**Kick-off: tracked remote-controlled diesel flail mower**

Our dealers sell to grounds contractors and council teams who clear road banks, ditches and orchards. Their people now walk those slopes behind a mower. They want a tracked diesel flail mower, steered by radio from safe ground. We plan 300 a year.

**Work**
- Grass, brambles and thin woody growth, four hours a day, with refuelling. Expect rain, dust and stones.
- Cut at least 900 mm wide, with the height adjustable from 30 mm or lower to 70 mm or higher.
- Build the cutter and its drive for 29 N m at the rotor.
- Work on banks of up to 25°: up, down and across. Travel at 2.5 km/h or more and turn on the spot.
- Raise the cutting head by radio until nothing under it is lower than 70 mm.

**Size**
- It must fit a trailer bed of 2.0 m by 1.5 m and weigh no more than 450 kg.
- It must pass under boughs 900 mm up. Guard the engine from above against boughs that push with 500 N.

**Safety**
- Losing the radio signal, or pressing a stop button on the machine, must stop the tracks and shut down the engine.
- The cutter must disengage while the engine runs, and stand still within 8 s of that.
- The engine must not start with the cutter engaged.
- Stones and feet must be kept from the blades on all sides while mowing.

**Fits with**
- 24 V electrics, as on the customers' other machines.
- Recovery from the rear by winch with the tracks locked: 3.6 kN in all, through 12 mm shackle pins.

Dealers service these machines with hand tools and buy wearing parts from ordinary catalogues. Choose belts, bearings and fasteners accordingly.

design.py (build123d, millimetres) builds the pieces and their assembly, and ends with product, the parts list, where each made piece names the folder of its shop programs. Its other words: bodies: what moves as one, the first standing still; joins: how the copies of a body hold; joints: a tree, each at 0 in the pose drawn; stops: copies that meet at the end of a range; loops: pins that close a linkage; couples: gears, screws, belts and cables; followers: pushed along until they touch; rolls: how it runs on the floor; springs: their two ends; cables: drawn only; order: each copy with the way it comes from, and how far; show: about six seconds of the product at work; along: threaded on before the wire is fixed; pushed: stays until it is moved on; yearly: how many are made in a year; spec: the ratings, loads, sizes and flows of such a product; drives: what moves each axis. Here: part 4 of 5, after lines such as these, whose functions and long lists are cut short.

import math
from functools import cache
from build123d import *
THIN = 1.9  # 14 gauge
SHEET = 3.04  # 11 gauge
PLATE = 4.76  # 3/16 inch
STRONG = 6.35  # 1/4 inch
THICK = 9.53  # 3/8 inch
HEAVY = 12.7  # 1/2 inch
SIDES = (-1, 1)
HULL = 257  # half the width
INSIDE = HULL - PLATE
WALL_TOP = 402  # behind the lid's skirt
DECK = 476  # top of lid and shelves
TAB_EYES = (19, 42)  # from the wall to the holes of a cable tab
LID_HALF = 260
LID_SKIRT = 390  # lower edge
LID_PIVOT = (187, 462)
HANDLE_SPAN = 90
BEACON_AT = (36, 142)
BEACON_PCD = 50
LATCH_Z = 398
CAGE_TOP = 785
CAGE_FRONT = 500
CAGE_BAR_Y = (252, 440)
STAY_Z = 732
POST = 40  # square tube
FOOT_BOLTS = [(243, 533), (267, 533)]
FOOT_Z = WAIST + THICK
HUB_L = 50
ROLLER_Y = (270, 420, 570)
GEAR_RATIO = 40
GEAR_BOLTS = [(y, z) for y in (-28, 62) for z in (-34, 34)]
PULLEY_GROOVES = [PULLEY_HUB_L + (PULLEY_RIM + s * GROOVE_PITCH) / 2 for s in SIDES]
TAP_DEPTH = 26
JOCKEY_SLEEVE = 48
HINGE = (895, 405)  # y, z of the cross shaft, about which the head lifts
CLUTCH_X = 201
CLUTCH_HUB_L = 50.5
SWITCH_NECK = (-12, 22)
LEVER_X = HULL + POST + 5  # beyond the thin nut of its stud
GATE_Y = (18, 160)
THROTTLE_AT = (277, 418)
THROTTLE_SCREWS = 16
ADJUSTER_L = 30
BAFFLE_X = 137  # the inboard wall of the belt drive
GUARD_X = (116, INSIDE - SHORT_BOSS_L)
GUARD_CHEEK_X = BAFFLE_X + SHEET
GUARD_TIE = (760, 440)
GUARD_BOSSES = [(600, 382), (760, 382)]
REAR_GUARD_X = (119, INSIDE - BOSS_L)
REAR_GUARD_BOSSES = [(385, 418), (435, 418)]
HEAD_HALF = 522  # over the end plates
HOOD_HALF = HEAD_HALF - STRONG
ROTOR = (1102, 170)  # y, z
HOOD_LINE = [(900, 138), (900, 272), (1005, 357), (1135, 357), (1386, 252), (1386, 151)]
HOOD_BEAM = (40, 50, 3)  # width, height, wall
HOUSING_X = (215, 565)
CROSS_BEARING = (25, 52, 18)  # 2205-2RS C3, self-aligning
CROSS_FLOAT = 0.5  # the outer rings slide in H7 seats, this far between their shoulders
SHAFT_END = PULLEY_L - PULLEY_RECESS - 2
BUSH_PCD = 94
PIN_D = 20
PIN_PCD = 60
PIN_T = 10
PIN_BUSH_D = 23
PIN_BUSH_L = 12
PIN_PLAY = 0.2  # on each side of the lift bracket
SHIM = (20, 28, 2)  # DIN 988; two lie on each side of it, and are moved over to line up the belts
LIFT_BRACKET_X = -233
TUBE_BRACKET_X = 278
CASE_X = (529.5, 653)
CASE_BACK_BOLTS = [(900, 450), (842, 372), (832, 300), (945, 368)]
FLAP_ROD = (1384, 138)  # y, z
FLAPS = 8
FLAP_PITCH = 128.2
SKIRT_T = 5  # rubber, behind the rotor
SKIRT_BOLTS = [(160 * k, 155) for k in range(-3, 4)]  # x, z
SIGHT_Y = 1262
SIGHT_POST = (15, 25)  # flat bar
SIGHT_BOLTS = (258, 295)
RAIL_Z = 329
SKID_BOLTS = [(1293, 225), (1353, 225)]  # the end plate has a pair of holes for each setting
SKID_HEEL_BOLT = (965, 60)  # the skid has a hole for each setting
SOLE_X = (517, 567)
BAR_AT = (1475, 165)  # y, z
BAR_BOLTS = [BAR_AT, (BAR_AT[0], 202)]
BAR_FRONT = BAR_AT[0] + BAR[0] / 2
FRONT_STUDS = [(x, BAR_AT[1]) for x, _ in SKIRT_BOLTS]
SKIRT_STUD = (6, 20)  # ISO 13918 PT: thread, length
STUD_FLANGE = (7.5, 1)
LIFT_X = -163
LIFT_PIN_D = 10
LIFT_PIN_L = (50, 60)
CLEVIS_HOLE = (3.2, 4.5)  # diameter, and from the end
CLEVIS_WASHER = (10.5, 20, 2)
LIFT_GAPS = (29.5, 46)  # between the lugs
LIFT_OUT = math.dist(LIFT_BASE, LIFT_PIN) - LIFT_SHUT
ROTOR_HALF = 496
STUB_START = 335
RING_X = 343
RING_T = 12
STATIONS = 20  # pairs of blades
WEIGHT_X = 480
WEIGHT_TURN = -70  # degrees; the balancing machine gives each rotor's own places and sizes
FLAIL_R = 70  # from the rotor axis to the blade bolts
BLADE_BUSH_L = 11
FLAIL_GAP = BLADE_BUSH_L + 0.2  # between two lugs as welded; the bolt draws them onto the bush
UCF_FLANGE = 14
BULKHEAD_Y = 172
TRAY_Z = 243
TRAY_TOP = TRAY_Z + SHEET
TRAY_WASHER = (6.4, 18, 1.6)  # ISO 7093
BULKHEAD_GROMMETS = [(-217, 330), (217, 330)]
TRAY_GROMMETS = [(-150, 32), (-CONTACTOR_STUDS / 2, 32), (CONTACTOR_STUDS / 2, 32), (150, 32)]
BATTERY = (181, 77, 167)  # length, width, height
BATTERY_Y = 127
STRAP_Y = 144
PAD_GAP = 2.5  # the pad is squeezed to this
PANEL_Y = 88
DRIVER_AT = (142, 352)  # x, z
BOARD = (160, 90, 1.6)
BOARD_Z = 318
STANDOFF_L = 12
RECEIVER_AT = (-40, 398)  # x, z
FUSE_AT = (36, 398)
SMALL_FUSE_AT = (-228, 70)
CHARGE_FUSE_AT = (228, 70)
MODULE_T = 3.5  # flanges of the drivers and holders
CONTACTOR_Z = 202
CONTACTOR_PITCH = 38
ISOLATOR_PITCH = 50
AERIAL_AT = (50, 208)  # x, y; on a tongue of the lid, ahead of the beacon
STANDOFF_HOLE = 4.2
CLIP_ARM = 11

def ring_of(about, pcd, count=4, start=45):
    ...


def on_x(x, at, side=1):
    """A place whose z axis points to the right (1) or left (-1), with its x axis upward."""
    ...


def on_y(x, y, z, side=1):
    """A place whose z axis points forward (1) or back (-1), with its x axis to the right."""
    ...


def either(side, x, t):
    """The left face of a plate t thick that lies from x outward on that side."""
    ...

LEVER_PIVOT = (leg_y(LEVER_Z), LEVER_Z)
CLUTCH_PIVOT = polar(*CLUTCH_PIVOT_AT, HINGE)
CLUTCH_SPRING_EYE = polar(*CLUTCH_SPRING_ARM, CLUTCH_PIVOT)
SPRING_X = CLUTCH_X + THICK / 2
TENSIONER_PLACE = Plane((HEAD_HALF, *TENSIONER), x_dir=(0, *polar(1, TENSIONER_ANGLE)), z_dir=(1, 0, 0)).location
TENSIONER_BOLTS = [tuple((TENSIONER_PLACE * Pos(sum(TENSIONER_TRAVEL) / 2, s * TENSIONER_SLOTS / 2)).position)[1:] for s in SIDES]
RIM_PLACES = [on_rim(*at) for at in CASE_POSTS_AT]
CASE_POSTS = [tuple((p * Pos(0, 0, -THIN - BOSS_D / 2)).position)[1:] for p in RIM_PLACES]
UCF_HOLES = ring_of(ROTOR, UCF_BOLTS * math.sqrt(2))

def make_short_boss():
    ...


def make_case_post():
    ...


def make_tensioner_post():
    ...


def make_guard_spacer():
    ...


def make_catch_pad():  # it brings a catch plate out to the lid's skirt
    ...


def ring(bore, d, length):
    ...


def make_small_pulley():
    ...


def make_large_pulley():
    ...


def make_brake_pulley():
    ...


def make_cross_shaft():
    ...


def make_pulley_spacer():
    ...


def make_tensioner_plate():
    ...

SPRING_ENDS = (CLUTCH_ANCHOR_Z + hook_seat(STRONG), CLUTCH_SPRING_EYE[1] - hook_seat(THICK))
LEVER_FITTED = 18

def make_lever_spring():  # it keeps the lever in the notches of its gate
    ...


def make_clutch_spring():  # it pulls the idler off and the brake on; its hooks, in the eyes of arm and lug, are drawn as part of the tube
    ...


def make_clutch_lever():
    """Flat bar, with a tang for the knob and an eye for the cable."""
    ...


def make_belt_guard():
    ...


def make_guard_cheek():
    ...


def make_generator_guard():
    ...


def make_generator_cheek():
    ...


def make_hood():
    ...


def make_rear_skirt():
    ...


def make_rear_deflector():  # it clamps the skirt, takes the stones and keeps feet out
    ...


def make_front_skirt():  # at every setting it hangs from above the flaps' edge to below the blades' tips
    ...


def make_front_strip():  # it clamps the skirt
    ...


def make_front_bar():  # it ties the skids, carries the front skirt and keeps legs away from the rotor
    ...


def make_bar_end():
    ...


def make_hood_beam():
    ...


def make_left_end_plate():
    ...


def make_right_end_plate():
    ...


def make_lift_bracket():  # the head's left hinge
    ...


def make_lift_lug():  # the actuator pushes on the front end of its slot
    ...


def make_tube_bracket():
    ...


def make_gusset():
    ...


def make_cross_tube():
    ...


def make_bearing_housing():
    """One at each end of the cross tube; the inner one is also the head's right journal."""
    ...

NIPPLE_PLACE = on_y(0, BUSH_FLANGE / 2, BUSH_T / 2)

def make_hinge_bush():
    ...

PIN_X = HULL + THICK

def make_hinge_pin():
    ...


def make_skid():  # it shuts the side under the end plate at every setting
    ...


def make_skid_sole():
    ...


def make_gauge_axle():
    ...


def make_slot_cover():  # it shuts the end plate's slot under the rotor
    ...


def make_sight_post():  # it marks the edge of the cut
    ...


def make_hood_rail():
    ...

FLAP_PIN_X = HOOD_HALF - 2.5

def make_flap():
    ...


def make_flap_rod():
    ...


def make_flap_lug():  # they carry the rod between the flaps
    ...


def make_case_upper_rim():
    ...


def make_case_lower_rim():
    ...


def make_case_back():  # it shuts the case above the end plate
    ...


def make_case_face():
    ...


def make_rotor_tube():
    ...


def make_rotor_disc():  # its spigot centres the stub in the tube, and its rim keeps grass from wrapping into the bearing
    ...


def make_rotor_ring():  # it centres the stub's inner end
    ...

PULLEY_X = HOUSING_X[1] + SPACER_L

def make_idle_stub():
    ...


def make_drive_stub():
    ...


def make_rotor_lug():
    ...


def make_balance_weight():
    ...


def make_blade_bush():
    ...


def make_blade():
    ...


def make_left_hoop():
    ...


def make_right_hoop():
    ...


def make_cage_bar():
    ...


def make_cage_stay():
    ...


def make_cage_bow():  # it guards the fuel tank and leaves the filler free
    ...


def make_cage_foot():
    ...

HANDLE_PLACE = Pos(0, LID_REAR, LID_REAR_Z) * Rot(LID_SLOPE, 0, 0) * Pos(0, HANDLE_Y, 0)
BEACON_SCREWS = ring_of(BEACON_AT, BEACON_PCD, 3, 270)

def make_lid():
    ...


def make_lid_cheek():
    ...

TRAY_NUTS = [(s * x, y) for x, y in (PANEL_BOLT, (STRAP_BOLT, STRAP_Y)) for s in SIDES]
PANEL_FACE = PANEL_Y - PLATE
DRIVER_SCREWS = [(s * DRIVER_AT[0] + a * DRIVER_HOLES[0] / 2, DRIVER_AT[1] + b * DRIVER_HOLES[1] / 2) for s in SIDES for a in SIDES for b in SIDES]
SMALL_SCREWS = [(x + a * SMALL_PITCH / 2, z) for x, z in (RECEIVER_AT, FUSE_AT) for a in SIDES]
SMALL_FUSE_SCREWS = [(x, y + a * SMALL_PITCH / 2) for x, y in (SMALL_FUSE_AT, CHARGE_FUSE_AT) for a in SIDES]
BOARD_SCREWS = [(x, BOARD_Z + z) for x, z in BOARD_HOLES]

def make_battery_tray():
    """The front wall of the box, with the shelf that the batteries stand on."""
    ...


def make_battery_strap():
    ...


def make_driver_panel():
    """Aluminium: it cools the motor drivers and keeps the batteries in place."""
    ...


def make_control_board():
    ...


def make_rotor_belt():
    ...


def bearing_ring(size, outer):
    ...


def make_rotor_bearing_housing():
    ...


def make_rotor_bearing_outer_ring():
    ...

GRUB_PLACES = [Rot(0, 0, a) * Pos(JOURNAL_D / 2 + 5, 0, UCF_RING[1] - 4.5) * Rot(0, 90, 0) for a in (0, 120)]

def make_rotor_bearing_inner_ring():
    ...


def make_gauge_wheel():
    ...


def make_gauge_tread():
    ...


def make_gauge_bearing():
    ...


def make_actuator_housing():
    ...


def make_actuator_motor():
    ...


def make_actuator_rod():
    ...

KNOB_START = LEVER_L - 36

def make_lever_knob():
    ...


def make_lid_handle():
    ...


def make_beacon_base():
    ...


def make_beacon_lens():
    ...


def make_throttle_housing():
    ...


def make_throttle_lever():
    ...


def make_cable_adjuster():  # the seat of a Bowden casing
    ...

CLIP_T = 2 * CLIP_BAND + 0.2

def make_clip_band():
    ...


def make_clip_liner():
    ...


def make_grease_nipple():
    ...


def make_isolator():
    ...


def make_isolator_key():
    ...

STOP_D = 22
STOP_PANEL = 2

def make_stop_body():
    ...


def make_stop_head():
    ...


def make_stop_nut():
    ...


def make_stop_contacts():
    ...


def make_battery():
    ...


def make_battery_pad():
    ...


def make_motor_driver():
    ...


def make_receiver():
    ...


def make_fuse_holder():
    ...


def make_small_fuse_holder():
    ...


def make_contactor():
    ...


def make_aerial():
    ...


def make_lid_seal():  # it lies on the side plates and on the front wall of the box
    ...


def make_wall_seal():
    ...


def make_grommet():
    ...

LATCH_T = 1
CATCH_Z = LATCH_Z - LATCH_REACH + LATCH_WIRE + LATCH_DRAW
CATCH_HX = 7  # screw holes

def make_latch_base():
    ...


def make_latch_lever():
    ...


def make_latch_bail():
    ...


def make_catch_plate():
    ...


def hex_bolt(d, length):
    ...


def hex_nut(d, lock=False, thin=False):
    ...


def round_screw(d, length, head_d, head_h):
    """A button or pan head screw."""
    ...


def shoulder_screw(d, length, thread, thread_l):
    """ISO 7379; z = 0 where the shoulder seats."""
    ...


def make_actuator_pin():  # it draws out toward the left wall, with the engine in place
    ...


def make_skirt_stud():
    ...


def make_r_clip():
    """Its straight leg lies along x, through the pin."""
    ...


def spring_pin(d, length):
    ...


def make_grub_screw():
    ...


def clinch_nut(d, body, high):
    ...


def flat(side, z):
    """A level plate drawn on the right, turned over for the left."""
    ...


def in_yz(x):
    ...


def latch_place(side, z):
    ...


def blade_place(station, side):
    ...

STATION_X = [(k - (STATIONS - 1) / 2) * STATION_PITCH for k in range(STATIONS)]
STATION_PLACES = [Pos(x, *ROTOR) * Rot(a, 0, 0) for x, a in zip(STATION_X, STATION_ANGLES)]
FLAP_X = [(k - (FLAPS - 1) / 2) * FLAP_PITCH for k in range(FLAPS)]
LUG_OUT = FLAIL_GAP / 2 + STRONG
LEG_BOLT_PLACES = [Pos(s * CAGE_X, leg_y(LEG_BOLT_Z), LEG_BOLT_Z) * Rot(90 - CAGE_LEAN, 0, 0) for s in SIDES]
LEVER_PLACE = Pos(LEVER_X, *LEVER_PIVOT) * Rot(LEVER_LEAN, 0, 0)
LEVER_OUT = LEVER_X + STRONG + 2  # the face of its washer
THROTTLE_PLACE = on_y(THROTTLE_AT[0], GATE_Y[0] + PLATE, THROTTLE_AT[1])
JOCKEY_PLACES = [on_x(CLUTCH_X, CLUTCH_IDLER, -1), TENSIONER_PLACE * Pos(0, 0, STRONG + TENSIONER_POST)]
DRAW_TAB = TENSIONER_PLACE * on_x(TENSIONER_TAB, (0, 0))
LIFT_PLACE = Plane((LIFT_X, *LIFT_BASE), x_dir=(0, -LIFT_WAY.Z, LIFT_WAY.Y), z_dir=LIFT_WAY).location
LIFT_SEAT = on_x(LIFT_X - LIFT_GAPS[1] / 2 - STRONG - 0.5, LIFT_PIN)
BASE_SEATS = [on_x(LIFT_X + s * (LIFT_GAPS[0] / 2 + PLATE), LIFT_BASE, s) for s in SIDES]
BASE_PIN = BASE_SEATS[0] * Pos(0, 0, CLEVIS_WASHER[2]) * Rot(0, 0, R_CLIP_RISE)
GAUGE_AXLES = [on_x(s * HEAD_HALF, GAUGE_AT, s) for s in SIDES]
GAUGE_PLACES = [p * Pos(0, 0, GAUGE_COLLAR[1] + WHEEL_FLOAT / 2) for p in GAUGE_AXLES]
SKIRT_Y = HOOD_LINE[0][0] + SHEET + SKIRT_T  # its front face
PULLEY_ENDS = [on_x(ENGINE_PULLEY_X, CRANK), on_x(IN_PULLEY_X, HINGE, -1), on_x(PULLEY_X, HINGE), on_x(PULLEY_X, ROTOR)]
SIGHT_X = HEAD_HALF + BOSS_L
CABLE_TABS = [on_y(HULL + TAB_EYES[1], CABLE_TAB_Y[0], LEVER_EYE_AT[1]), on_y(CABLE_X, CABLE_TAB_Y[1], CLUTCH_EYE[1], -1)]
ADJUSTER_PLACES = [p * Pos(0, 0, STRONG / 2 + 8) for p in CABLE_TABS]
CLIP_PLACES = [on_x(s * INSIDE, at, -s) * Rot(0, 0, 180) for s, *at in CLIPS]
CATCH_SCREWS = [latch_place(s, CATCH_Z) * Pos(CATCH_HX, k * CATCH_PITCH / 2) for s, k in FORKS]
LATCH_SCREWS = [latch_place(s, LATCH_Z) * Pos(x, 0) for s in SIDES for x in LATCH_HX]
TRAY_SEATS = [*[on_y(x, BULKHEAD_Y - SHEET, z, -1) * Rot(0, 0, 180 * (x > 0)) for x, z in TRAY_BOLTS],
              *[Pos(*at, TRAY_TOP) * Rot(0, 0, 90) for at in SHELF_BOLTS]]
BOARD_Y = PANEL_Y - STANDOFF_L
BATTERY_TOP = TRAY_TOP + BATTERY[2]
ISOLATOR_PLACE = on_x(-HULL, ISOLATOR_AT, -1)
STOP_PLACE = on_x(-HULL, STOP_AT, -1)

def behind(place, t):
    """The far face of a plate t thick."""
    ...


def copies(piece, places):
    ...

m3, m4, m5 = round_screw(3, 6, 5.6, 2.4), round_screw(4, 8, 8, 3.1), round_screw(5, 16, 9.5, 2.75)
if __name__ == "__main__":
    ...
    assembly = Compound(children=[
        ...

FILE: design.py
        Pos(SPRING_X, CLUTCH_SPRING_EYE[0], SPRING_ENDS[0]) * make_clutch_spring(),  # Clutch spring-1
        LEVER_PLACE * make_clutch_lever(),  # Clutch lever-1
        LEVER_PLACE * Pos(STRONG / 2, 0, KNOB_START) * make_lever_knob(),  # Lever knob-1
        on_x(INSIDE, LEVER_PIVOT, -1) * hex_bolt(10, 90),  # Lever bolt-1
        on_x(HULL + POST, LEVER_PIVOT) * hex_nut(10, thin=True),  # Lever thin nut-1
        on_x(LEVER_X + STRONG, LEVER_PIVOT) * ring(10.5, 20, 2),  # Lever washer-1
        on_x(LEVER_OUT, LEVER_PIVOT) * make_lever_spring(),  # Lever spring-1
        on_x(LEVER_OUT + LEVER_FITTED, LEVER_PIVOT) * hex_nut(10, True),  # Lever nut-1
        *copies(make_cable_adjuster(), ADJUSTER_PLACES),  # Cable adjuster
        *copies(hex_nut(8, thin=True), [face for p in CABLE_TABS for face in (p * Pos(0, 0, STRONG / 2), behind(p, STRONG / 2))]),  # Adjuster nut
        THROTTLE_PLACE * make_throttle_housing(),  # Throttle housing-1
        THROTTLE_PLACE * make_throttle_lever(),  # Throttle lever-1
        *copies(m5, [on_y(THROTTLE_AT[0] + s * THROTTLE_SCREWS / 2, GATE_Y[0], THROTTLE_AT[1], -1) for s in SIDES]),  # Throttle screw
        make_belt_guard(),  # Belt guard-1
        Pos(GUARD_CHEEK_X, 0, 0) * make_guard_cheek(),  # Guard cheek-1
        on_x(GUARD_CHEEK_X + SHEET, GUARD_TIE) * clinch_nut(6, 11, 4),  # Guard nut-1
        on_x(BAFFLE_X, GUARD_TIE, -1) * hex_bolt(6, 12),  # Guard tie bolt with thread lock-1
        *copies(make_short_boss(), [on_x(GUARD_X[1], at) for at in GUARD_BOSSES] + [on_x(REAR_GUARD_X[1] - THIN, at, -1) for at in REAR_GUARD_BOSSES]),  # Short boss
        make_generator_guard(),  # Generator guard-1
        Pos(REAR_GUARD_X[1] - THIN, 0, 0) * make_generator_cheek(),  # Generator cheek-1
        *copies(make_guard_spacer(), [on_x(REAR_GUARD_X[1], at) for at in REAR_GUARD_BOSSES]),  # Guard spacer
        *copies(hex_bolt(10, 20), [on_x(HULL, at) for at in GUARD_BOSSES]),  # Guard bolt with thread lock
        *copies(hex_bolt(10, 70), [on_x(HULL, at) for at in REAR_GUARD_BOSSES]),  # Long guard bolt with thread lock
        make_hood(),  # Hood-1
        Pos(0, HOOD_LINE[1][0] - HOOD_BEAM[0] / 2, HOOD_LINE[1][1] - HOOD_BEAM[1] / 2) * make_hood_beam(),  # Hood beam-1
        Pos(-HEAD_HALF, 0, 0) * make_left_end_plate(),  # Left end plate-1
        Pos(HOOD_HALF, 0, 0) * make_right_end_plate(),  # Right end plate-1
        Pos(LIFT_BRACKET_X, 0, 0) * make_lift_bracket(),  # Lift bracket-1
        *copies(make_lift_lug(), [Pos(LIFT_X + s * (LIFT_GAPS[1] + STRONG) / 2, 0, 0) for s in SIDES]),  # Lift lug
        Pos(TUBE_BRACKET_X, 0, 0) * make_tube_bracket(),  # Tube bracket-1
        on_y(HOOD_HALF, HOOD_LINE[1][0] - HOOD_BEAM[0] + 10, HOOD_LINE[1][1], -1) * make_gusset(),  # Gusset-1
        Pos((sum(HOUSING_X) + CROSS_FLOAT) / 2, *HINGE) * make_cross_tube(),  # Cross tube-1
        *copies(make_bearing_housing(), [on_x(HOUSING_X[0] + CROSS_FLOAT, HINGE, -1), on_x(HOUSING_X[1], HINGE)]),  # Bearing housing
        *copies(make_case_post(), [Plane((HEAD_HALF, *at), x_dir=p.z_axis.direction, z_dir=(1, 0, 0)).location for at, p in zip(CASE_POSTS, RIM_PLACES)]),  # Case post
        on_x(sum(HOUSING_X) / 2, HINGE) * make_cross_shaft(),  # Cross shaft-1
        *copies(bearing_ring(CROSS_BEARING, True), [on_x(x, HINGE, -s) for x, s in zip(HOUSING_X, SIDES)]),  # Cross bearing 2RS outer ring
        *copies(bearing_ring(CROSS_BEARING, False), [on_x(x, HINGE, -s) for x, s in zip(HOUSING_X, SIDES)]),  # Cross bearing 2RS inner ring
        *copies(make_pulley_spacer(), [on_x(x, HINGE, s) for x, s in zip(HOUSING_X, SIDES)]),  # Pulley spacer
        PULLEY_ENDS[1] * make_brake_pulley(),  # Brake pulley-1
        PULLEY_ENDS[3] * make_large_pulley(),  # Large pulley-1
        PULLEY_ENDS[2] * make_small_pulley(),  # Small pulley-1
        *copies(make_rotor_belt(), [in_yz(PULLEY_X + z) for z in PULLEY_GROOVES]),  # Rotor belt
        TENSIONER_PLACE * make_tensioner_plate(),  # Tensioner plate-1
        TENSIONER_PLACE * Pos(0, 0, STRONG) * make_tensioner_post(),  # Tensioner post-1
        JOCKEY_PLACES[1] * Pos(0, 0, JOCKEY_SLEEVE) * hex_bolt(10, 65),  # Tensioner idler bolt with thread lock-1
        *copies(ring(8.4, 16, 1.6), [on_x(HEAD_HALF + STRONG, at) for at in TENSIONER_BOLTS]),  # Tensioner washer
        *copies(hex_bolt(8, 16), [on_x(HEAD_HALF + STRONG + 1.6, at) for at in TENSIONER_BOLTS]),  # Tensioner bolt with thread lock
        DRAW_TAB * Pos(TAB_EYES[0], 0, STRONG / 2) * hex_bolt(8, 80),  # Draw bolt with thread lock-1
        Pos(HEAD_HALF, 0, 0) * make_case_back(),  # Case back-1
        *copies(hex_bolt(8, 20), [on_x(HOOD_HALF, at, -1) for at in CASE_BACK_BOLTS]),  # Case back bolt
        *copies(hex_nut(8, True), [on_x(HEAD_HALF + THIN, at) for at in CASE_BACK_BOLTS]),  # Case back nut
        Pos(CASE_X[0], 0, 0) * make_case_upper_rim(),  # Case upper rim-1
        Pos(CASE_X[0], 0, 0) * make_case_lower_rim(),  # Case lower rim-1
        Pos(CASE_X[1], 0, 0) * make_case_face(),  # Case face-1
        *copies(hex_bolt(10, 20), [on_x(CASE_X[1] + THIN, at) for at in CASE_POSTS]),  # Case bolt with thread lock
        *copies(hex_bolt(6, 20), RIM_PLACES),  # Case rim bolt with thread lock
        Pos(0, *ROTOR) * make_rotor_tube(),  # Rotor tube-1
        *copies(make_rotor_disc(), [on_x(s * ROTOR_HALF, ROTOR, s) for s in SIDES]),  # Rotor disc
        *copies(make_rotor_ring(), [on_x(s * RING_X - RING_T / 2, ROTOR) for s in SIDES]),  # Rotor ring
        on_x(-STUB_START, ROTOR, -1) * make_idle_stub(),  # Idle stub-1
        on_x(STUB_START, ROTOR) * make_drive_stub(),  # Drive stub-1
        *copies(make_rotor_lug(), [p * Pos(s * (FLAIL_GAP + STRONG) / 2, 0, 0) for p in STATION_PLACES for s in SIDES]),  # Rotor lug
        *copies(make_balance_weight(), [Pos(s * WEIGHT_X, *ROTOR) * Rot(WEIGHT_TURN, 0, 0) for s in SIDES]),  # Balance weight
        *copies(make_blade(), [blade_place(p, s) for p in STATION_PLACES for s in SIDES]),  # Flail blade
        *copies(make_blade_bush(), [p * on_x(-BLADE_BUSH_L / 2, (0, FLAIL_R)) for p in STATION_PLACES]),  # Blade bush
        *copies(hex_bolt(10, 40), [p * on_x(math.copysign(LUG_OUT, x), (0, FLAIL_R), math.copysign(1, x)) for p, x in zip(STATION_PLACES, STATION_X)]),  # Blade bolt
        *copies(hex_nut(10, True), [p * on_x(math.copysign(LUG_OUT, -x), (0, FLAIL_R), math.copysign(1, -x)) for p, x in zip(STATION_PLACES, STATION_X)]),  # Blade nut
        *copies(make_rotor_bearing_housing(), [on_x(s * HEAD_HALF, ROTOR, s) for s in SIDES]),  # Rotor bearing housing
        *copies(make_rotor_bearing_outer_ring(), [on_x(s * HEAD_HALF, ROTOR, s) for s in SIDES]),  # Rotor bearing outer ring
        *copies(make_rotor_bearing_inner_ring(), [on_x(s * HEAD_HALF, ROTOR, s) for s in SIDES]),  # Rotor bearing inner ring
        *copies(make_grub_screw(), [on_x(s * HEAD_HALF, ROTOR, s) * p for s in SIDES for p in GRUB_PLACES]),  # Grub screw
        *copies(make_slot_cover(), [either(s, HOOD_HALF - SHEET, SHEET) for s in SIDES]),  # Slot cover
        *copies(hex_bolt(10, 40), [on_x(s * (HOOD_HALF - SHEET * (at in UCF_HOLES[2:])), at, -s) for s in SIDES for at in UCF_HOLES]),  # Rotor bearing bolt
        *copies(hex_nut(10, True), [on_x(s * (HEAD_HALF + UCF_FLANGE), at, s) for s in SIDES for at in UCF_HOLES]),  # Rotor bearing nut
        *copies(make_skid(), [either(s, HEAD_HALF, STRONG) for s in SIDES]),  # Skid
        *copies(make_skid_sole(), [either(s, SOLE_X[0], SOLE_X[1] - SOLE_X[0]) for s in SIDES]),  # Skid sole
        *copies(hex_bolt(10, 25), [on_x(s * HOOD_HALF, at, -s) for s in SIDES for at in (SKID_HEEL_BOLT, *SKID_BOLTS)]),  # Skid bolt
        *copies(hex_nut(10, True), [on_x(s * (HEAD_HALF + STRONG), at, s) for s in SIDES for at in (SKID_HEEL_BOLT, *SKID_BOLTS)]),  # Skid nut
        *copies(make_flap(), [Pos(x, *FLAP_ROD) for x in FLAP_X]),  # Flap
        Pos(0, *FLAP_ROD) * make_flap_rod(),  # Flap rod-1
        *copies(spring_pin(4, 24), [Pos(s * FLAP_PIN_X, FLAP_ROD[0], FLAP_ROD[1] + 12) for s in SIDES]),  # Spring pin
        *copies(make_flap_lug(), [Pos(x + FLAP_PITCH / 2, 0, 0) for x in FLAP_X[:-1]]),  # Flap lug
        on_y(0, SKIRT_Y, 0, -1) * make_rear_skirt(),  # Rear skirt-1
        on_y(0, SKIRT_Y + SHEET, 0, -1) * make_rear_deflector(),  # Rear deflector-1
        *copies(hex_bolt(6, 20), [on_y(x, HOOD_LINE[0][0], z, -1) for x, z in SKIRT_BOLTS]),  # Skirt bolt
        *copies(hex_nut(6, True), [on_y(x, SKIRT_Y + SHEET, z) for x, z in SKIRT_BOLTS]),  # Skirt nut
        Pos(SIGHT_X + SIGHT_POST[0] / 2, SIGHT_Y, 0) * make_sight_post(),  # Sight post-1
        on_x(SIGHT_X, (SIGHT_Y, RAIL_Z), -1) * make_hood_rail(),  # Hood rail-1
        *copies(hex_bolt(10, 30), [on_x(SIGHT_X + SIGHT_POST[0], (SIGHT_Y, z)) for z in SIGHT_BOLTS]),  # Post bolt with thread lock
        *copies(make_gauge_axle(), GAUGE_AXLES),  # Gauge axle
        *copies(make_gauge_wheel(), GAUGE_PLACES),  # Gauge wheel
        *copies(make_gauge_tread(), GAUGE_PLACES),  # Gauge wheel tread
        *copies(make_gauge_bearing(), GAUGE_PLACES),  # Gauge wheel bearing
        Pos(0, *BAR_AT) * make_front_bar(),  # Front bar-1
        *copies(make_bar_end(), [either(s, HEAD_HALF - THICK, THICK) for s in SIDES]),  # Bar end
        *copies(hex_bolt(10, 16), [on_x(s * (HEAD_HALF + STRONG), at, s) for s in SIDES for at in BAR_BOLTS]),  # Bar bolt with thread lock
        on_y(0, BAR_FRONT + SKIRT_T, 0, -1) * make_front_skirt(),  # Front skirt-1
        on_y(0, BAR_FRONT + SKIRT_T + SHEET, 0, -1) * make_front_strip(),  # Front strip-1
        *copies(make_skirt_stud(), [on_y(x, BAR_FRONT, z) for x, z in FRONT_STUDS]),  # Skirt stud
        *copies(hex_nut(6, True), [on_y(x, BAR_FRONT + SKIRT_T + SHEET, z) for x, z in FRONT_STUDS]),  # Front skirt nut
        on_x(HULL, HINGE) * Rot(0, 0, 180) * make_hinge_bush(),  # Hinge bush-1
        on_x(HULL, HINGE) * Rot(0, 0, 180) * NIPPLE_PLACE * make_grease_nipple(),  # Grease nipple-1
        *copies(hex_bolt(8, 20), [on_x(INSIDE, at, -1) for at in ring_of(HINGE, BUSH_PCD)]),  # Bush bolt with thread lock
        on_x(-PIN_X, HINGE, -1) * make_hinge_pin(),  # Hinge pin-1
        *copies(ring(PIN_D, PIN_BUSH_D, PIN_BUSH_L), [on_x(LIFT_BRACKET_X - PIN_BUSH_L / 2, HINGE), on_x(CLUTCH_X, CLUTCH_PIVOT), on_x(CLUTCH_X + CLUTCH_HUB_L, CLUTCH_PIVOT, -1)]),  # Pin bush
        *copies(ring(*SHIM), [on_x(LIFT_BRACKET_X + s * (HEAVY / 2 + PIN_PLAY + k * SHIM[2]), HINGE, s) for s in SIDES for k in range(2)]),  # Shim ring
        *copies(hex_bolt(8, 20), [on_x(-PIN_X - PIN_T, at, -1) for at in ring_of(HINGE, PIN_PCD)]),  # Hinge bolt with thread lock
        LIFT_PLACE * make_actuator_housing(),  # Lift actuator-1
        LIFT_PLACE * make_actuator_motor(),  # Lift actuator motor-1
        LIFT_PLACE * Pos(0, 0, LIFT_OUT) * make_actuator_rod(),  # Lift actuator rod-1
        BASE_PIN * make_actuator_pin(),  # Actuator pin-1
        *copies(ring(*CLEVIS_WASHER), BASE_SEATS),  # Actuator washer
        BASE_PIN * Pos(0, 0, CLEVIS_HOLE[1] - LIFT_PIN_L[0]) * Rot(0, 0, 90) * make_r_clip(),  # R-clip-1
        LIFT_SEAT * shoulder_screw(LIFT_PIN_D, LIFT_PIN_L[1], 8, 13),  # Lift pin-1
        behind(LIFT_SEAT, 0) * ring(8.4, 16, 1.6),  # Lift washer-1
        behind(LIFT_SEAT, 1.6) * hex_nut(8, True),  # Lift nut-1
        make_left_hoop(),  # Left hoop-1
        make_right_hoop(),  # Right hoop-1
        *copies(make_cage_bar(), [on_y(0, y, CAGE_TOP) for y in CAGE_BAR_Y]),  # Cage bar
        Pos(0, CAGE_FRONT, STAY_Z) * make_cage_stay(),  # Cage stay-1
        make_cage_bow(),  # Cage bow-1
        *copies(make_cage_foot(), [flat(s, FOOT_Z + PLATE / 2) for s in SIDES]),  # Cage foot
        *copies(hex_bolt(8, 16), [Pos(s * x, y, FOOT_Z + PLATE) for s in SIDES for x, y in FOOT_BOLTS]),  # Foot bolt with thread lock
        *copies(round_screw(8, 50, 14, 4.4), [p * Pos(0, 0, POST / 2) for p in LEG_BOLT_PLACES]),  # Leg bolt
        *copies(hex_nut(8, True), [p * Pos(0, 0, -POST / 2) * Rot(180, 0, 0) for p in LEG_BOLT_PLACES]),  # Leg nut
        make_lid(),  # Lid-1
        *copies(make_lid_cheek(), [either(s, LID_HALF - THIN, THIN) for s in SIDES]),  # Lid cheek
        make_lid_seal(),  # Lid seal-1
        on_y(0, 0, (LID_SKIRT + WALL_TOP) / 2, -1) * make_wall_seal(),  # Wall seal-1
        *copies(shoulder_screw(8, 4, 6, 9), [on_x(s * HULL, LID_PIVOT, s) for s in SIDES]),  # Lid pivot screw
        *copies(hex_nut(6, thin=True), [on_x(s * INSIDE, LID_PIVOT, -s) for s in SIDES]),  # Lid pivot nut
        HANDLE_PLACE * make_lid_handle(),  # Lid handle-1
        Pos(*BEACON_AT, DECK) * make_beacon_base(),  # Beacon base-1
        Pos(*BEACON_AT, DECK) * make_beacon_lens(),  # Beacon lens-1
        *copies(round_screw(5, 12, 9.5, 2.75), [HANDLE_PLACE * Pos(s * HANDLE_SPAN / 2, 0, -THIN) * Rot(180, 0, 0) for s in SIDES] + [Pos(*at, DECK - THIN) * Rot(180, 0, 0) for at in BEACON_SCREWS]),  # Lid screw
        *copies(make_latch_base(), [latch_place(s, LATCH_Z) for s in SIDES]),  # Latch base
        *copies(make_latch_lever(), [latch_place(s, LATCH_Z) for s in SIDES]),  # Latch lever
        *copies(make_latch_bail(), [latch_place(s, LATCH_Z) for s in SIDES]),  # Latch bail
        *copies(make_catch_plate(), [latch_place(s, CATCH_Z) for s in SIDES]),  # Catch plate
        *copies(make_catch_pad(), [latch_place(s, CATCH_Z) * Pos(CATCH_HX, 0, -PLATE) for s in SIDES]),  # Catch pad
        *copies(m3, [p * Pos(0, 0, LATCH_T) for p in LATCH_SCREWS]),  # Latch screw
        *copies(clinch_nut(3, 6.3, 1.5), [behind(p, THIN) for p in LATCH_SCREWS]),  # Latch nut
        *copies(round_screw(3, 16, 5.6, 2.4), [p * Pos(0, 0, LATCH_T) for p in CATCH_SCREWS]),  # Catch screw
        *copies(hex_nut(3, True), [behind(p, PLATE + SHEET) for p in CATCH_SCREWS]),  # Catch nut
        on_y(0, SHEET, CONTACTOR_Z) * Rot(0, 0, 180) * make_contactor(),  # Contactor-1
        *copies(round_screw(5, 10, 9.5, 2.75), [on_y(s * CONTACTOR_PITCH / 2, 0, CONTACTOR_Z, -1) for s in SIDES]),  # Contactor screw with thread lock
        make_battery_tray(),  # Battery tray-1

        *copies(clinch_nut(6, 11, 4), [Pos(*at, TRAY_Z) * Rot(180, 0, 0) for at in TRAY_NUTS]),  # Clinch nut
        *copies(make_grommet(), [on_y(x, BULKHEAD_Y - SHEET / 2, z) for x, z in BULKHEAD_GROMMETS] + [Pos(*at, TRAY_Z + SHEET / 2) for at in TRAY_GROMMETS]),  # Grommet
        *copies(ring(*TRAY_WASHER), TRAY_SEATS),  # Tray washer
        *copies(hex_bolt(6, 12), [p * Pos(0, 0, TRAY_WASHER[2]) for p in TRAY_SEATS]),  # Tray lug bolt with thread lock
        *copies(hex_bolt(6, 12), [Pos(*at, TRAY_TOP + t) for at, t in zip(TRAY_NUTS, (PLATE, PLATE, SHEET, SHEET))]),  # Tray bolt with thread lock
        Pos(*SMALL_FUSE_AT, TRAY_TOP) * Rot(0, 0, 90) * make_small_fuse_holder(),  # Control fuse-1
        Pos(*CHARGE_FUSE_AT, TRAY_TOP) * Rot(0, 0, 90) * make_fuse_holder(),  # Charge fuse-1
        *copies(round_screw(4, 12, 8, 3.1), [Pos(*at, TRAY_TOP + MODULE_T) for at in SMALL_FUSE_SCREWS]),  # Fuse screw
        *copies(hex_nut(4, True), [behind(Pos(*at, TRAY_TOP), SHEET) for at in SMALL_FUSE_SCREWS]),  # Fuse nut
        *copies(make_clip_band(), CLIP_PLACES),  # Clip band
        *copies(make_clip_liner(), CLIP_PLACES),  # Clip liner
        *copies(m5, [behind(p * Pos(CLIP_ARM, 0), PLATE) for p in CLIP_PLACES]),  # Clip screw
        *copies(hex_nut(5, True), [p * Pos(CLIP_ARM, 0, CLIP_T) for p in CLIP_PLACES]),  # Clip nut
        *copies(make_battery(), [Pos(s * BATTERY[0] / 2, BATTERY_Y, TRAY_TOP) for s in SIDES]),  # Battery
        Pos(0, STRAP_Y, TRAY_TOP) * make_battery_strap(),  # Battery strap-1
        Pos(0, STRAP_Y, BATTERY_TOP + PAD_GAP) * make_battery_pad(),  # Battery pad-1
        make_driver_panel(),  # Driver panel-1
        *copies(make_motor_driver(), [on_y(s * DRIVER_AT[0], PANEL_FACE, DRIVER_AT[1], -1) * Rot(0, 0, 180) for s in SIDES]),  # Motor driver
        on_y(RECEIVER_AT[0], PANEL_FACE, RECEIVER_AT[1], -1) * make_receiver(),  # Radio receiver-1
        on_y(FUSE_AT[0], PANEL_FACE, FUSE_AT[1], -1) * make_fuse_holder(),  # Main fuse-1
        *copies(m4, [on_y(x, PANEL_FACE - MODULE_T, z, -1) for x, z in DRIVER_SCREWS]),  # Driver screw with thread lock
        *copies(m4, [on_y(x, PANEL_FACE - MODULE_T, z, -1) for x, z in SMALL_SCREWS]),  # Panel screw
        *copies(ring(3, STANDOFF_HOLE, STANDOFF_L), [on_y(x, PANEL_Y, z, -1) for x, z in BOARD_SCREWS]),  # Standoff
        on_y(0, BOARD_Y, BOARD_Z, -1) * make_control_board(),  # Control board-1
        *copies(m3, [on_y(x, BOARD_Y - BOARD[2], z, -1) for x, z in BOARD_SCREWS]),  # Board screw
        Pos(*AERIAL_AT, DECK) * make_aerial(),  # Aerial-1
        behind(Pos(*AERIAL_AT, DECK), THIN) * hex_nut(6),  # Aerial nut-1
        ISOLATOR_PLACE * make_isolator(),  # Battery isolator-1
        ISOLATOR_PLACE * make_isolator_key(),  # Isolator key-1
        *copies(round_screw(5, 20, 9.5, 2.75), [ISOLATOR_PLACE * Pos(s * ISOLATOR_PITCH / 2, 0, 8) for s in SIDES]),  # Isolator screw
        *copies(hex_nut(5, True), [behind(ISOLATOR_PLACE * Pos(s * ISOLATOR_PITCH / 2, 0), PLATE) for s in SIDES]),  # Isolator nut
        STOP_PLACE * make_stop_body(),  # Emergency stop body-1
        STOP_PLACE * make_stop_head(),  # Emergency stop button-1
        STOP_PLACE * Pos(0, 0, STOP_PANEL - PLATE) * make_stop_nut(),  # Emergency stop nut-1
        STOP_PLACE * make_stop_contacts(),  # Emergency stop contacts-1
    ])


# ---------------------------------------------------------------- the product
RED, GREY, DARK, BLACK, ZINC, BRIGHT = "#d8182c paint", "#55585c paint", "#3b3e43 paint", "#17181a paint", "zinc steel", "bright steel"
S235, S355, DC01, C45, IRON = "mild steel S235", "structural steel S355", "steel DC01", "steel C45", "cast iron"
DIESEL = "air-cooled diesel engine 192F, 498 cc, 8.6 kW at 3600 rpm, electric start only, plain vented fan cover, 24 V starter with relay, and fuel solenoid"
GEARMOTOR = f"brushless gear motor 24 V 1000 W with Hall sensors, {GEAR_RATIO}:1 gearbox and spring brake"
DYNAMO = "belt-driven generator 28 V 2.8 kW with regulator"
UCF = "four-bolt flange bearing UCF206, shaft 30, two M6 grub screws"
LATCH = "toggle latch 50 x 18, wire bail, zinc steel, 300 N"
STOP = "emergency stop button 22 mm, 40 mm head, twist release, 2 NC"
BEACON = "flashing beacon 24 V 6 W, blue, flat base"
THROTTLE = "throttle lever with friction pivot, for a Bowden cable"
ISOLATOR = "battery isolator switch 24 V 200 A with key"
P_CLIP = "P-clip 4 mm, band 12 wide, rubber-lined steel, M5"
JOCKEY = "flanged belt idler 125 x 42 on two ball bearings, bore 10"
ACTUATOR = "sealed linear actuator with side cable outlet, 24 V 4 A, 6000 N, 5 mm/s, stroke 100"
GAUGE_WHEEL = "solid wheel 250 x 60, bore 25, roller bearing, rubber, 295 kg"
SELF_ALIGNING = "self-aligning ball bearing 2205-2RS C3, 25 x 52 x 18"
SWITCH = "sealed plunger switch 24 V 5 A, normally open, neck M10 x 1.25, travel 12"


def made(material, finish, *names):
    return {name: {"folder": name.lower().replace(" ", "_"), "material": material, "finish": finish} for name in names}


def unit(name, material, finish, grams, **more):
    return {"bought": name, "material": material, "finish": finish, "grams": grams, **more}


def standard(name, *names, **more):
    return {n: {"bought": name, **more} for n in names}


def thread(d, start, end, male=False, pitch=None):
    return {"male": male, "d": d, "pitch": pitch or {5: 0.8, 6: 1, 8: 1.25, 10: 1.5}[d], "from": list(start), "to": list(end)}


def end_hole(length):
    return [thread(10, (0, 0, length), (0, 0, length - TAP_DEPTH))]


def some(name, first, last=None):
    """Copies first to last, or 1 to first."""
    return [f"{name}-{k}" for k in (range(first, last + 1) if last else range(1, first + 1))]


def one(*names):
    return [f"{name}-1" for name in names]


def every(count, *names):
    return [copy for name in names for copy in some(name, count)]


PIECES = {
    **made(S235, RED, "Left side plate", "Right side plate", "Horn doubler", "Hull pan", "Cross member", "Engine plate", "Shelf", "Fender",
           "Hitch lug", "Tow bar", "Ballast bar", "Cage post", "Cage pad", "Lever gate", "Horn post", "Anchor tab", "Boss", "Track beam", "Tension lug",
           "Generator bracket", "Clutch arm", "Clutch lever", "Battery tray", "Hood", "Hood beam", "Left end plate", "Right end plate",
           "Lift bracket", "Tube bracket", "Gusset", "Cross tube", "Case post", "Baffle", "Actuator lug", "Cable tab", "Guard spacer",
           "Catch pad", "Clutch hub", "Clutch crank", "Brake shoe", "Lift lug", "Flap lug", "Rear deflector", "Tensioner plate", "Tensioner post",
           "Slot cover", "Front bar", "Bar end", "Front strip", "Spring lug", "Tray lug", "Generator post", "Gearbox doubler"),
    **made(S355, RED, "Bearing housing", "Skid", "Skid sole", "Gauge axle"),
    **made(DC01, RED, "Lid", "Lid cheek"),
    **made(S235, GREY, "Left hoop", "Right hoop", "Cage bar", "Cage stay", "Cage bow", "Cage foot", "Sight post", "Hood rail"),
    **made(DC01, DARK, "Belt guard", "Guard cheek", "Generator guard", "Generator cheek", "Case upper rim", "Case lower rim", "Case face", "Case back"),
    **made(S235, DARK, "Short boss"),
    **made("rubber", "black rubber", "Rear skirt", "Front skirt"),
    **made(DC01, BLACK, "Flap"),
    **made("wear steel 450 HB", BLACK, "Sprocket"),
    **made(S355, BLACK, "Sprocket hub", "Rotor tube", "Rotor disc", "Rotor ring", "Idle stub", "Drive stub", "Rotor lug", "Balance weight"),
    **made(C45, BLACK, "Roller", "Idler"),
    **made(S235, ZINC, "Tension block", "Tapped block", "Belt keeper", "Axle collar", "End washer", "Pulley spacer", "Flap rod", "Battery strap"),
    **made(C45, ZINC, "Hinge pin", "Clutch pin"),
    **made(C45, BRIGHT, "Axle", "Cross shaft"),
    **made(C45, "blackened steel", "Flail blade", "Blade bush"),
    **made(IRON, "blackened steel", "Engine pulley", "Small pulley", "Large pulley", "Brake pulley", "Hinge bush"),
    **made("spring steel", ZINC, "Clutch spring", "Lever spring"),
    **made("aluminium 5052-H32", "aluminium", "Driver panel"),
    **made("FR4", "green plastic", "Control board"),
    "Rubber track": unit("rubber track 150 x 50 x 37, steel cord", "rubber", "#202124 rubber", 11500, flexible=True),
    "Engine belt": unit("wrapped aramid V-belt B, 17 x 11, inside length 1220", "rubber", "black rubber", 240, flexible=True),
    "Rotor belt": unit("wrapped aramid V-belt B, 17 x 11, inside length 1060", "rubber", "black rubber", 210, flexible=True),
    "Generator belt": unit("cogged V-belt AX, 13 x 8, inside length 710", "rubber", "black rubber", 80, flexible=True),
    "Engine block": unit(DIESEL, "aluminium", "aluminium", 30500),
    "Crankshaft": unit(DIESEL, "steel", BRIGHT, 1300, threads=end_hole(SHAFT_END)),
    "Engine fan housing": unit(DIESEL, "steel", "#8c1226 paint", 10500),
    "Fuel tank": unit(DIESEL, "steel", "#a3121f paint", 2200),
    "Fuel cap": unit(DIESEL, "steel", "chrome", 90),
    "Air cleaner": unit(DIESEL, "steel", BLACK, 1300),
    "Muffler": unit(DIESEL, "steel", BLACK, 2600),
    "Muffler shield stud": unit(DIESEL, "steel", ZINC, 3),
    "Air cleaner stud": unit(DIESEL, "steel", ZINC, 3),
    "Starter": unit(DIESEL, "steel", "#2a2a2c paint", 2600),
    "Starter solenoid": unit(DIESEL, "steel", "brass", 450),
    "Starter relay": unit(DIESEL, "PA6", "black plastic", 40),
    "Fuel solenoid": unit(DIESEL, "steel", ZINC, 260),
    "Gearbox": unit(GEARMOTOR, "aluminium", "aluminium", 5200, threads=[thread(10, (z, y, 0), (z, y, -TAP_DEPTH)) for y, z in GEAR_BOLTS]),
    "Track motor": unit(GEARMOTOR, "aluminium", BLACK, 5500),
    "Motor brake": unit(GEARMOTOR, "steel", BLACK, 1700),
    "Gearbox output shaft": unit(GEARMOTOR, "steel", BRIGHT, 1400, threads=end_hole(HUB_L - 2)),
    "Generator": unit(DYNAMO, "aluminium", "aluminium", 7200),
    "Generator rotor": unit(DYNAMO, "steel", ZINC, 800),
    **standard("BEARING 6204", "Wheel bearing 2RS outer ring", "Wheel bearing 2RS inner ring"),
    "Cross bearing 2RS outer ring": unit(SELF_ALIGNING, "bearing steel 100Cr6 with rubber seals", BRIGHT, 105),
    "Cross bearing 2RS inner ring": unit(SELF_ALIGNING, "bearing steel 100Cr6", BRIGHT, 55),
    "Rotor bearing housing": unit(UCF, IRON, RED, 790),
    "Rotor bearing outer ring": unit(UCF, "bearing steel 100Cr6 with rubber seals", BRIGHT, 170),
    "Rotor bearing inner ring": unit(UCF, "bearing steel 100Cr6", BRIGHT, 140,
                                     threads=[thread(6, *[tuple((p * Pos(0, 0, z)).position) for z in (0, -5)]) for p in GRUB_PLACES]),
    "Belt idler": unit(JOCKEY, "steel", ZINC, 900),
    "Belt idler sleeve": unit(JOCKEY, "steel", BRIGHT, 70),
    "Brake lining": unit("moulded brake lining 30 x 18 x 5", "phenolic friction material", "#4a4038 plastic", 5),
    "Clutch switch": unit(SWITCH, "PA6", "black plastic", 35, threads=[thread(10, *[(0, 0, z) for z in SWITCH_NECK], True, 1.25)]),
    "Clutch switch plunger": unit(SWITCH, "stainless steel", BRIGHT, 8),
    "Gauge wheel": unit(GAUGE_WHEEL, "pa6", "black plastic", 619),
    "Gauge wheel tread": unit(GAUGE_WHEEL, "rubber", "black rubber", 1331),
    "Gauge wheel bearing": unit(GAUGE_WHEEL, "pa6", "grey plastic", 125),
    "Lift actuator": unit(ACTUATOR, "aluminium", "aluminium", 819),
    "Lift actuator motor": unit(ACTUATOR, "steel", BLACK, 525),
    "Lift actuator rod": unit(ACTUATOR, "stainless steel", BRIGHT, 476),
    "Shim ring": unit("shim ring 20 x 28 x 2, steel, DIN 988", "steel", BRIGHT, 4.7),
    "Lid seal": unit("self-adhesive EPDM foam strip 12 x 6, 860 long", "foam", "black rubber", 9),
    "Wall seal": unit("self-adhesive EPDM foam strip 10 x 4, 514 long", "foam", "black rubber", 3),
    "Pin bush": unit("wrapped composite bush 20 x 23 x 12", "mild steel strip with sintered bronze and PTFE lining", "tin-plated steel", 9),
    "Key": unit("parallel key DIN6885 A 8 x 7 x 32, steel C45", C45, BRIGHT, 13.3),
    "Spring pin": unit("slotted spring pin ISO 8752 4 x 24, heavy duty, 11.24 kN", "spring steel", "oiled spring steel", 1.4),
    "Grease nipple": unit("grease nipple M6, DIN 71412 A, straight", ZINC, ZINC, 3.1, threads=[thread(6, (0, 0, -5.5), (0, 0, 0), True)]),
    "Cable spring": unit("extension spring with hooks, wire 4.5, outside 30, free length 103, 20 N/mm, initial tension 170 N", "spring steel", ZINC, 150),
    "Lever knob": unit("push-on lever knob 24 x 56 for flat bar", "rubber", "black rubber", 18),
    "Actuator pin": unit("clevis pin ISO2341 B 10 x 50, 3.2 mm cross hole, zinc-plated", "free-cutting steel", ZINC, 38),
    "R-clip": unit("R-clip 2.5 mm, for 9 to 13 mm pin, DIN11024, zinc-plated", "spring steel", ZINC, 4.1),
    "Skirt stud": unit("weld stud M6 x 20, ISO 13918 PT, steel 4.8, copper plated", S235, "copper plated steel", 3.7,
                       threads=[thread(SKIRT_STUD[0], (0, 0, 2 * STUD_FLANGE[1]), (0, 0, SKIRT_STUD[1]), True)]),
    "Tray washer": unit("large or penny washer ISO7093 M6, 18 x 1.6, zinc steel", "mild steel", ZINC, 2.8),
    "Lift pin": unit("shoulder screw 10 x 60, M8, ISO 7379, 12.9", "alloy steel 12.9", "blackened steel", 50,
                     threads=[thread(8, (0, 0, 0), (0, 0, -13), True)]),
    "Lid pivot screw": unit("shoulder screw 8 x 4, M6, 12.9", "alloy steel 12.9", ZINC, 8, threads=[thread(6, (0, 0, 0), (0, 0, -9), True)]),
    "Throttle housing": unit(THROTTLE, "PA6", "black plastic", 25,
                             threads=[thread(5, (s * THROTTLE_SCREWS / 2, 0, 0), (s * THROTTLE_SCREWS / 2, 0, 12)) for s in SIDES]),
    "Throttle lever": unit(THROTTLE, "PA6", "black plastic", 5),
    "Cable adjuster": unit("hollow Bowden cable adjuster M8 x 30", "brass", "brass", 11, threads=[thread(8, (0, 0, 0), (0, 0, -ADJUSTER_L), True)]),
    "Lid handle": unit("bow handle, 90 between M5 holes, chrome", "zinc", "chrome", 70,
                       threads=[thread(5, (s * HANDLE_SPAN / 2, 0, 0), (s * HANDLE_SPAN / 2, 0, 12)) for s in SIDES]),
    "Beacon base": unit(BEACON, "ABS", "black plastic", 130, threads=[thread(5, (*at, 0), (*at, 12)) for at in ring_of((0, 0), BEACON_PCD, 3, 270)]),
    "Beacon lens": unit(BEACON, "PC", "#1546e0 plastic", 70),
    "Latch base": unit(LATCH, ZINC, ZINC, 3.6),
    "Latch lever": unit(LATCH, ZINC, ZINC, 4.9),
    "Latch bail": unit(LATCH, ZINC, ZINC, 1.8),
    "Catch plate": unit("catch plate for toggle latch 50, 18 wide, zinc steel, 400 N", ZINC, ZINC, 2.3),
    "Battery": unit("sealed lead battery 12 V 20 Ah, 181 x 77 x 167", "ABS", "black plastic", 6000),
    "Battery pad": unit("self-adhesive rubber strip 25 x 3, 330 long", "rubber EPDM", "black rubber", 30),
    "Motor driver": unit("brushless motor driver 24 V 100 A peak, Hall inputs", "aluminium", "aluminium", 650),
    "Radio receiver": unit("radio receiver 2.4 GHz, 5 V, PPM output with failsafe", "ABS", "black plastic", 25),
    "Main fuse": unit("fuse holder with bolt-in fuse 32 V 125 A", "PA6", "black plastic", 60),
    "Charge fuse": unit("fuse holder with bolt-in fuse 32 V 125 A", "PA6", "black plastic", 60),
    "Control fuse": unit("fuse holder with blade fuse 32 V 10 A", "PA6", "black plastic", 20),
    "Clip band": unit(P_CLIP, ZINC, ZINC, 3.9),
    "Clip liner": unit(P_CLIP, "rubber", "black rubber", 0.5, flexible=True),
    "Contactor": unit("contactor 24 V 200 A, coil 8 W", "steel", "black plastic", 380,
                      threads=[thread(5, (s * CONTACTOR_PITCH / 2, 0, 0), (s * CONTACTOR_PITCH / 2, 0, 9)) for s in SIDES]),
    "Aerial": unit("stub aerial 2.4 GHz, M6 stud", "TPU", "black plastic", 18, threads=[thread(6, (0, 0, 0), (0, 0, -10), True)]),
    "Battery isolator": unit(ISOLATOR, "PA6", "black plastic", 110),
    "Isolator key": unit(ISOLATOR, "PA6", "red plastic", 5),
    "Emergency stop body": unit(STOP, "pa6", "black plastic", 14, threads=[thread(STOP_D, (0, 0, -13), (0, 0, -0.5), True, 1.5)]),
    "Emergency stop button": unit(STOP, "pa6", "red plastic", 14),
    "Emergency stop nut": unit(STOP, "pa6", "grey plastic", 4, threads=[thread(STOP_D, (0, 0, -STOP_PANEL - 6), (0, 0, -STOP_PANEL), False, 1.5)]),
    "Emergency stop contacts": unit(STOP, "pa6", "grey plastic", 28),
    "Grommet": unit("rubber grommet for a 32 mm hole, 32 x 26, 3 mm panel", "rubber", "black rubber", 4, flexible=True),
    **standard("ISO4017 M10x140", "Idler bolt with thread lock"),
    **standard("ISO4017 M10x120", "Roller bolt"),
    **standard("ISO4017 M10x90", "Lever bolt"),
    **standard("ISO4017 M10x80", "Tension screw"),
    **standard("ISO4017 M10x70", "Long guard bolt with thread lock"),
    **standard("ISO4017 M10x65", "Tensioner idler bolt with thread lock"),
    **standard("ISO4017 M10x60", "Clutch idler bolt with thread lock"),
    **standard("ISO4017 M10x40", "Blade bolt", "Rotor bearing bolt"),
    **standard("ISO4017 M10x30", "Post bolt with thread lock", "Engine bolt with thread lock", "Gearbox bolt with thread lock"),
    **standard("ISO4017 M10x25", "Clutch bolt with thread lock", "Sprocket bolt with thread lock", "End bolt with thread lock", "Skid bolt"),
    **standard("ISO4017 M10x20", "Guard bolt with thread lock", "Case bolt with thread lock"),
    **standard("ISO4017 M10x16", "Bar bolt with thread lock"),
    **standard("ISO4017 M8x80", "Draw bolt with thread lock"),
    **standard("ISO4017 M8x25", "Bracket bolt with thread lock"),
    **standard("ISO4017 M8x20", "Hinge bolt with thread lock", "Bush bolt with thread lock", "Case back bolt"),
    **standard("ISO4017 M8x16", "Foot bolt with thread lock", "Generator bolt with thread lock", "Tensioner bolt with thread lock"),
    **standard("ISO4017 M6x20", "Skirt bolt", "Case rim bolt with thread lock"),
    **standard("ISO4017 M6x12", "Tray bolt with thread lock", "Tray lug bolt with thread lock", "Guard tie bolt with thread lock"),
    **standard("ISO4026 M6x5", "Grub screw"),
    **standard("ISO7380 M8x50", "Leg bolt"),
    **standard("ISO7380 M5x20", "Isolator screw"),
    **standard("ISO7380 M5x16", "Throttle screw", "Clip screw"),
    **standard("ISO7380 M5x12", "Lid screw"),
    **standard("ISO7380 M5x10", "Contactor screw with thread lock"),
    **standard("ISO7045 M4x12", "Fuse screw"),
    **standard("ISO7045 M4x8", "Driver screw with thread lock", "Panel screw"),
    **standard("ISO7045 M3x16", "Catch screw"),
    **standard("ISO7045 M3x6", "Board screw", "Latch screw"),
    **standard("ISO4032 M10", "Tension nut"),
    **standard("ISO4032 M6", "Aerial nut"),
    **standard("ISO4035 M10", "Lever thin nut"),
    **standard("ISO4035 M10x1.25", "Switch nut"),
    **standard("ISO4035 M8", "Adjuster nut"),
    **standard("ISO4035 M6", "Lid pivot nut"),
    **standard("ISO7089 M10", "Lever washer", "Actuator washer"),
    **standard("ISO7089 M8", "Tensioner washer", "Lift washer"),
    **standard("ISO7040 M10", "Blade nut", "Rotor bearing nut", "Lever nut", "Skid nut", "Roller nut"),
    **standard("ISO7040 M8", "Leg nut", "Case back nut", "Lift nut"),
    **standard("ISO7040 M6", "Skirt nut", "Front skirt nut"),
    **standard("ISO7040 M5", "Isolator nut", "Clip nut"),
    **standard("ISO10511 M4", "Fuse nut"),
    **standard("ISO10511 M3", "Catch nut"),
    **standard("CLINCH M6", "Clinch nut", "Guard nut"),
    **standard("CLINCH M3", "Latch nut"),
    **standard("STANDOFF M3x12", "Standoff"),
}

HAND = ("left", "right")
WHEEL_NAMES = [f"{hand} roller {k + 1}" for hand in HAND for k in range(len(ROLLER_Y))] + [f"{hand} idler" for hand in HAND]
WHEEL_COPIES = some("Roller", 6) + some("Idler", 2)
SIDE_PLATES, END_PLATES, HOOPS = one("Left side plate", "Right side plate"), one("Left end plate", "Right end plate"), one("Left hoop", "Right hoop")
STUBS = one("Idle stub", "Drive stub")
GAUGE_WHEELS = [[f"Gauge wheel{part}-{k}" for part in ("", " tread", " bearing")] for k in (1, 2)]


def pair(name, k):
    return some(name, 2 * k + 1, 2 * k + 2)


def shaft_end(k):
    return [f"Key-{k}", f"End washer-{k}", f"End bolt with thread lock-{k}"]


BODIES = {
    "hull": one("Hull pan"),
    **{f"{hand} sprocket": [f"Gearbox output shaft-{k + 1}", f"Sprocket hub-{k + 1}", f"Sprocket-{k + 1}",
                            *some("Sprocket bolt with thread lock", 4 * k + 1, 4 * k + 4), *shaft_end(k + 5)] for k, hand in enumerate(HAND)},
    **{name: [WHEEL_COPIES[k], *pair("Wheel bearing 2RS outer ring", k)] for k, name in enumerate(WHEEL_NAMES)},
    "crank": one("Crankshaft", "Engine pulley") + shaft_end(1),
    "generator": one("Generator rotor"),
    "clutch arm": one("Clutch arm", "Clutch hub", "Clutch crank", "Brake shoe", "Brake lining", "Belt idler sleeve",
                      "Clutch idler bolt with thread lock", "Cable spring") + some("Pin bush", 2, 3),
    "clutch idler": ["Belt idler-1"],
    "clutch switch": one("Clutch switch plunger"),
    "clutch lever": one("Clutch lever", "Lever knob", "Lever washer"),
    "throttle": one("Throttle lever"),
    "head": [*one("Hood", "Hood beam", "Lift bracket", "Tube bracket", "Gusset", "Cross tube", "Pin bush", "Case upper rim", "Case lower rim",
                  "Case face", "Case back", "Flap rod", "Rear skirt", "Rear deflector", "Sight post", "Hood rail", "Tensioner plate",
                  "Tensioner post", "Tensioner idler bolt with thread lock", "Draw bolt with thread lock"), *END_PLATES, "Cable tab-3",
             "Belt idler sleeve-2",
             *every(2, "Bearing housing", "Case post", "Case bolt with thread lock", "Case rim bolt with thread lock", "Cross bearing 2RS outer ring",
                    "Rotor belt", "Rotor bearing housing", "Rotor bearing outer ring", "Skid", "Boss", "Post bolt with thread lock", "Lift lug",
                    "Tensioner washer", "Tensioner bolt with thread lock", "Skid sole", "Gauge axle", "Bar end", "Slot cover", "Spring pin"),
             *one("Front bar", "Front skirt", "Front strip"), *some("End washer", 8, 9), *some("End bolt with thread lock", 8, 9),
             *every(6, "Skid bolt", "Skid nut"), *every(4, "Case back bolt", "Case back nut", "Bar bolt with thread lock"), *some("Flap lug", FLAPS - 1),
             *every(len(SKIRT_BOLTS), "Skirt bolt", "Skirt nut", "Skirt stud", "Front skirt nut"), *every(8, "Rotor bearing bolt", "Rotor bearing nut")],
    "cross shaft": [*one("Cross shaft", "Brake pulley", "Small pulley"), *some("Cross bearing 2RS inner ring", 2), *some("Pulley spacer", 2),
                    *shaft_end(2), *shaft_end(3)],
    "tensioner idler": ["Belt idler-2"],
    "rotor": [*one("Rotor tube", "Large pulley"), *STUBS, *every(2, "Rotor disc", "Rotor ring", "Balance weight"), *some("Rotor lug", 2 * STATIONS),
              *some("Blade bush", STATIONS), *some("Blade bolt", STATIONS), *some("Blade nut", STATIONS), *some("Rotor bearing inner ring", 2), *some("Grub screw", 4),
              *shaft_end(4)],
    **{f"flail {k + 1}": [f"Flail blade-{k + 1}"] for k in range(2 * STATIONS)},
    **{f"flap {k + 1}": [f"Flap-{k + 1}"] for k in range(FLAPS)},
    **{f"{hand} gauge wheel": wheel for hand, wheel in zip(HAND, GAUGE_WHEELS)},
    "actuator": one("Lift actuator", "Lift actuator motor"),
    "lift": one("Lift actuator rod", "Lift pin", "Lift washer", "Lift nut"),
    "lid": [*one("Lid", "Lid seal", "Lid handle", "Beacon base", "Beacon lens", "Aerial", "Aerial nut"), *every(2, "Lid cheek", "Latch base"), *some("Lid screw", 5),
            *some("Latch screw", 4), *some("Latch nut", 4)],
    **{f"{hand} latch {part}": [f"Latch {part}-{k + 1}"] for k, hand in enumerate(HAND) for part in ("lever", "bail")},
    "isolator key": one("Isolator key"),
    "stop button": one("Emergency stop button"),
}


def joined(how, base, others):
    return [[other, base, how] for other in others]


JOINS = [
    *joined("weld", "Hull pan-1", [*SIDE_PLATES, "Tow bar-1", *some("Hitch lug", 4), *some("Cross member", 2), *some("Ballast bar", 2)]),
    *[j for k, plate in enumerate(SIDE_PLATES)
      for j in joined("weld", plate, [f"{name}-{k + 1}" for name in ("Shelf", "Fender", "Cage post", "Cage pad")])],
    *[j for k in range(2) for j in joined("weld", f"Cross member-{k + 1}", ["Engine plate-1", *some("Track beam", 2)])],
    *[j for k in range(2) for j in joined("weld", f"Track beam-{k + 1}", pair("Tension lug", k)) + joined("weld", f"Fender-{k + 1}",
        [f"Cage post-{k + 1}"])],
    *joined("weld", "Right side plate-1", every(2, "Cable tab", "Guard spacer")),
    *joined("weld", "Hull pan-1", one("Horn post", "Baffle", "Spring lug") + some("Tray lug", 5, 8)),
    *[j for k, plate in enumerate(SIDE_PLATES) for j in joined("weld", plate, [f"Gearbox doubler-{k + 1}", *pair("Tray lug", k), *some("Ballast bar", 2)])],
    *joined("weld", "Engine plate-1", some("Generator post", 4)),
    ["Anchor tab-1", "Baffle-1", "weld"],
    *joined("weld", "Cross member-2", some("Actuator lug", 2)),
    *joined("weld", "Left side plate-1", one("Horn post", "Horn doubler")),
    ["Lever gate-1", "Cage post-2", "weld"],
    *[j for k, wheel in enumerate(WHEEL_COPIES) for j in joined("press", wheel, pair("Wheel bearing 2RS outer ring", k))],
    *joined("weld", "Belt guard-1", ["Guard cheek-1", *some("Short boss", 2)]),
    ["Guard nut-1", "Guard cheek-1", "press"],
    *joined("weld", "Generator cheek-1", ["Generator guard-1", *some("Short boss", 3, 4)]),
    ["Lever knob-1", "Clutch lever-1", "press"],
    *joined("weld", "Clutch hub-1", one("Clutch arm", "Clutch crank")),
    *joined("press", "Clutch hub-1", some("Pin bush", 2, 3)),
    ["Brake shoe-1", "Clutch arm-1", "weld"],
    ["Brake lining-1", "Brake shoe-1", "glue"],
    ["Cable spring-1", "Clutch crank-1", "linked"],
    *joined("weld", "Hood-1", [*END_PLATES, *one("Hood beam", "Lift bracket", "Tube bracket"), *some("Lift lug", 2), *some("Flap lug", FLAPS - 1)]),
    *joined("weld", "Right end plate-1", ["Gusset-1", "Bearing housing-2", "Cable tab-3", *every(2, "Case post", "Boss")]),
    *joined("weld", "Cross tube-1", some("Bearing housing", 2)),
    ["Bearing housing-1", "Tube bracket-1", "weld"],
    *joined("weld", "Hood beam-1", [*END_PLATES, *one("Gusset", "Lift bracket"), *some("Lift lug", 2)]),
    ["Pin bush-1", "Lift bracket-1", "press"],
    ["Tensioner post-1", "Tensioner plate-1", "weld"],
    ["Hood rail-1", "Sight post-1", "weld"],
    *[j for k in (1, 2) for j in joined("weld", f"Skid-{k}", [f"Skid sole-{k}", f"Gauge axle-{k}"])],
    *joined("weld", "Front bar-1", some("Bar end", 2) + some("Skirt stud", len(FRONT_STUDS))),
    *joined("press", "Cross shaft-1", some("Cross bearing 2RS inner ring", 2)),
    *joined("weld", "Case face-1", one("Case upper rim", "Case lower rim")),
    ["Case upper rim-1", "Case lower rim-1", "weld"],
    *joined("weld", "Rotor tube-1", every(2, "Rotor disc", "Rotor ring", "Balance weight") + some("Rotor lug", 2 * STATIONS)),
    *[[part, f"{name}-{k + 1}", "weld"] for k, part in enumerate(STUBS) for name in ("Rotor disc", "Rotor ring")],
    *joined("press", "Flap rod-1", some("Spring pin", 2)),
    ["R-clip-1", "Actuator pin-1", "snap"],
    *[j for k, hoop in enumerate(HOOPS) for j in joined("weld", hoop, [*some("Cage bar", 2), "Cage stay-1", "Cage bow-1", f"Cage foot-{k + 1}"])],
    *joined("weld", "Lid-1", some("Lid cheek", 2)),
    *joined("press", "Lid-1", some("Latch nut", 4)),
    ["Battery pad-1", "Battery strap-1", "glue"],
    ["Lid seal-1", "Lid-1", "glue"],
    ["Wall seal-1", "Hull pan-1", "glue"],
    *joined("press", "Battery tray-1", some("Clinch nut", 4)),
    *joined("snap", "Battery tray-1", some("Grommet", 6)),
    *joined("press", "Driver panel-1", some("Standoff", 6)),
]


def hinge(name, on, at, axis=(1, 0, 0), **more):
    return {"name": name, "type": "hinge", "on": on, "moves": name, "at": list(at), "axis": list(axis), **more}
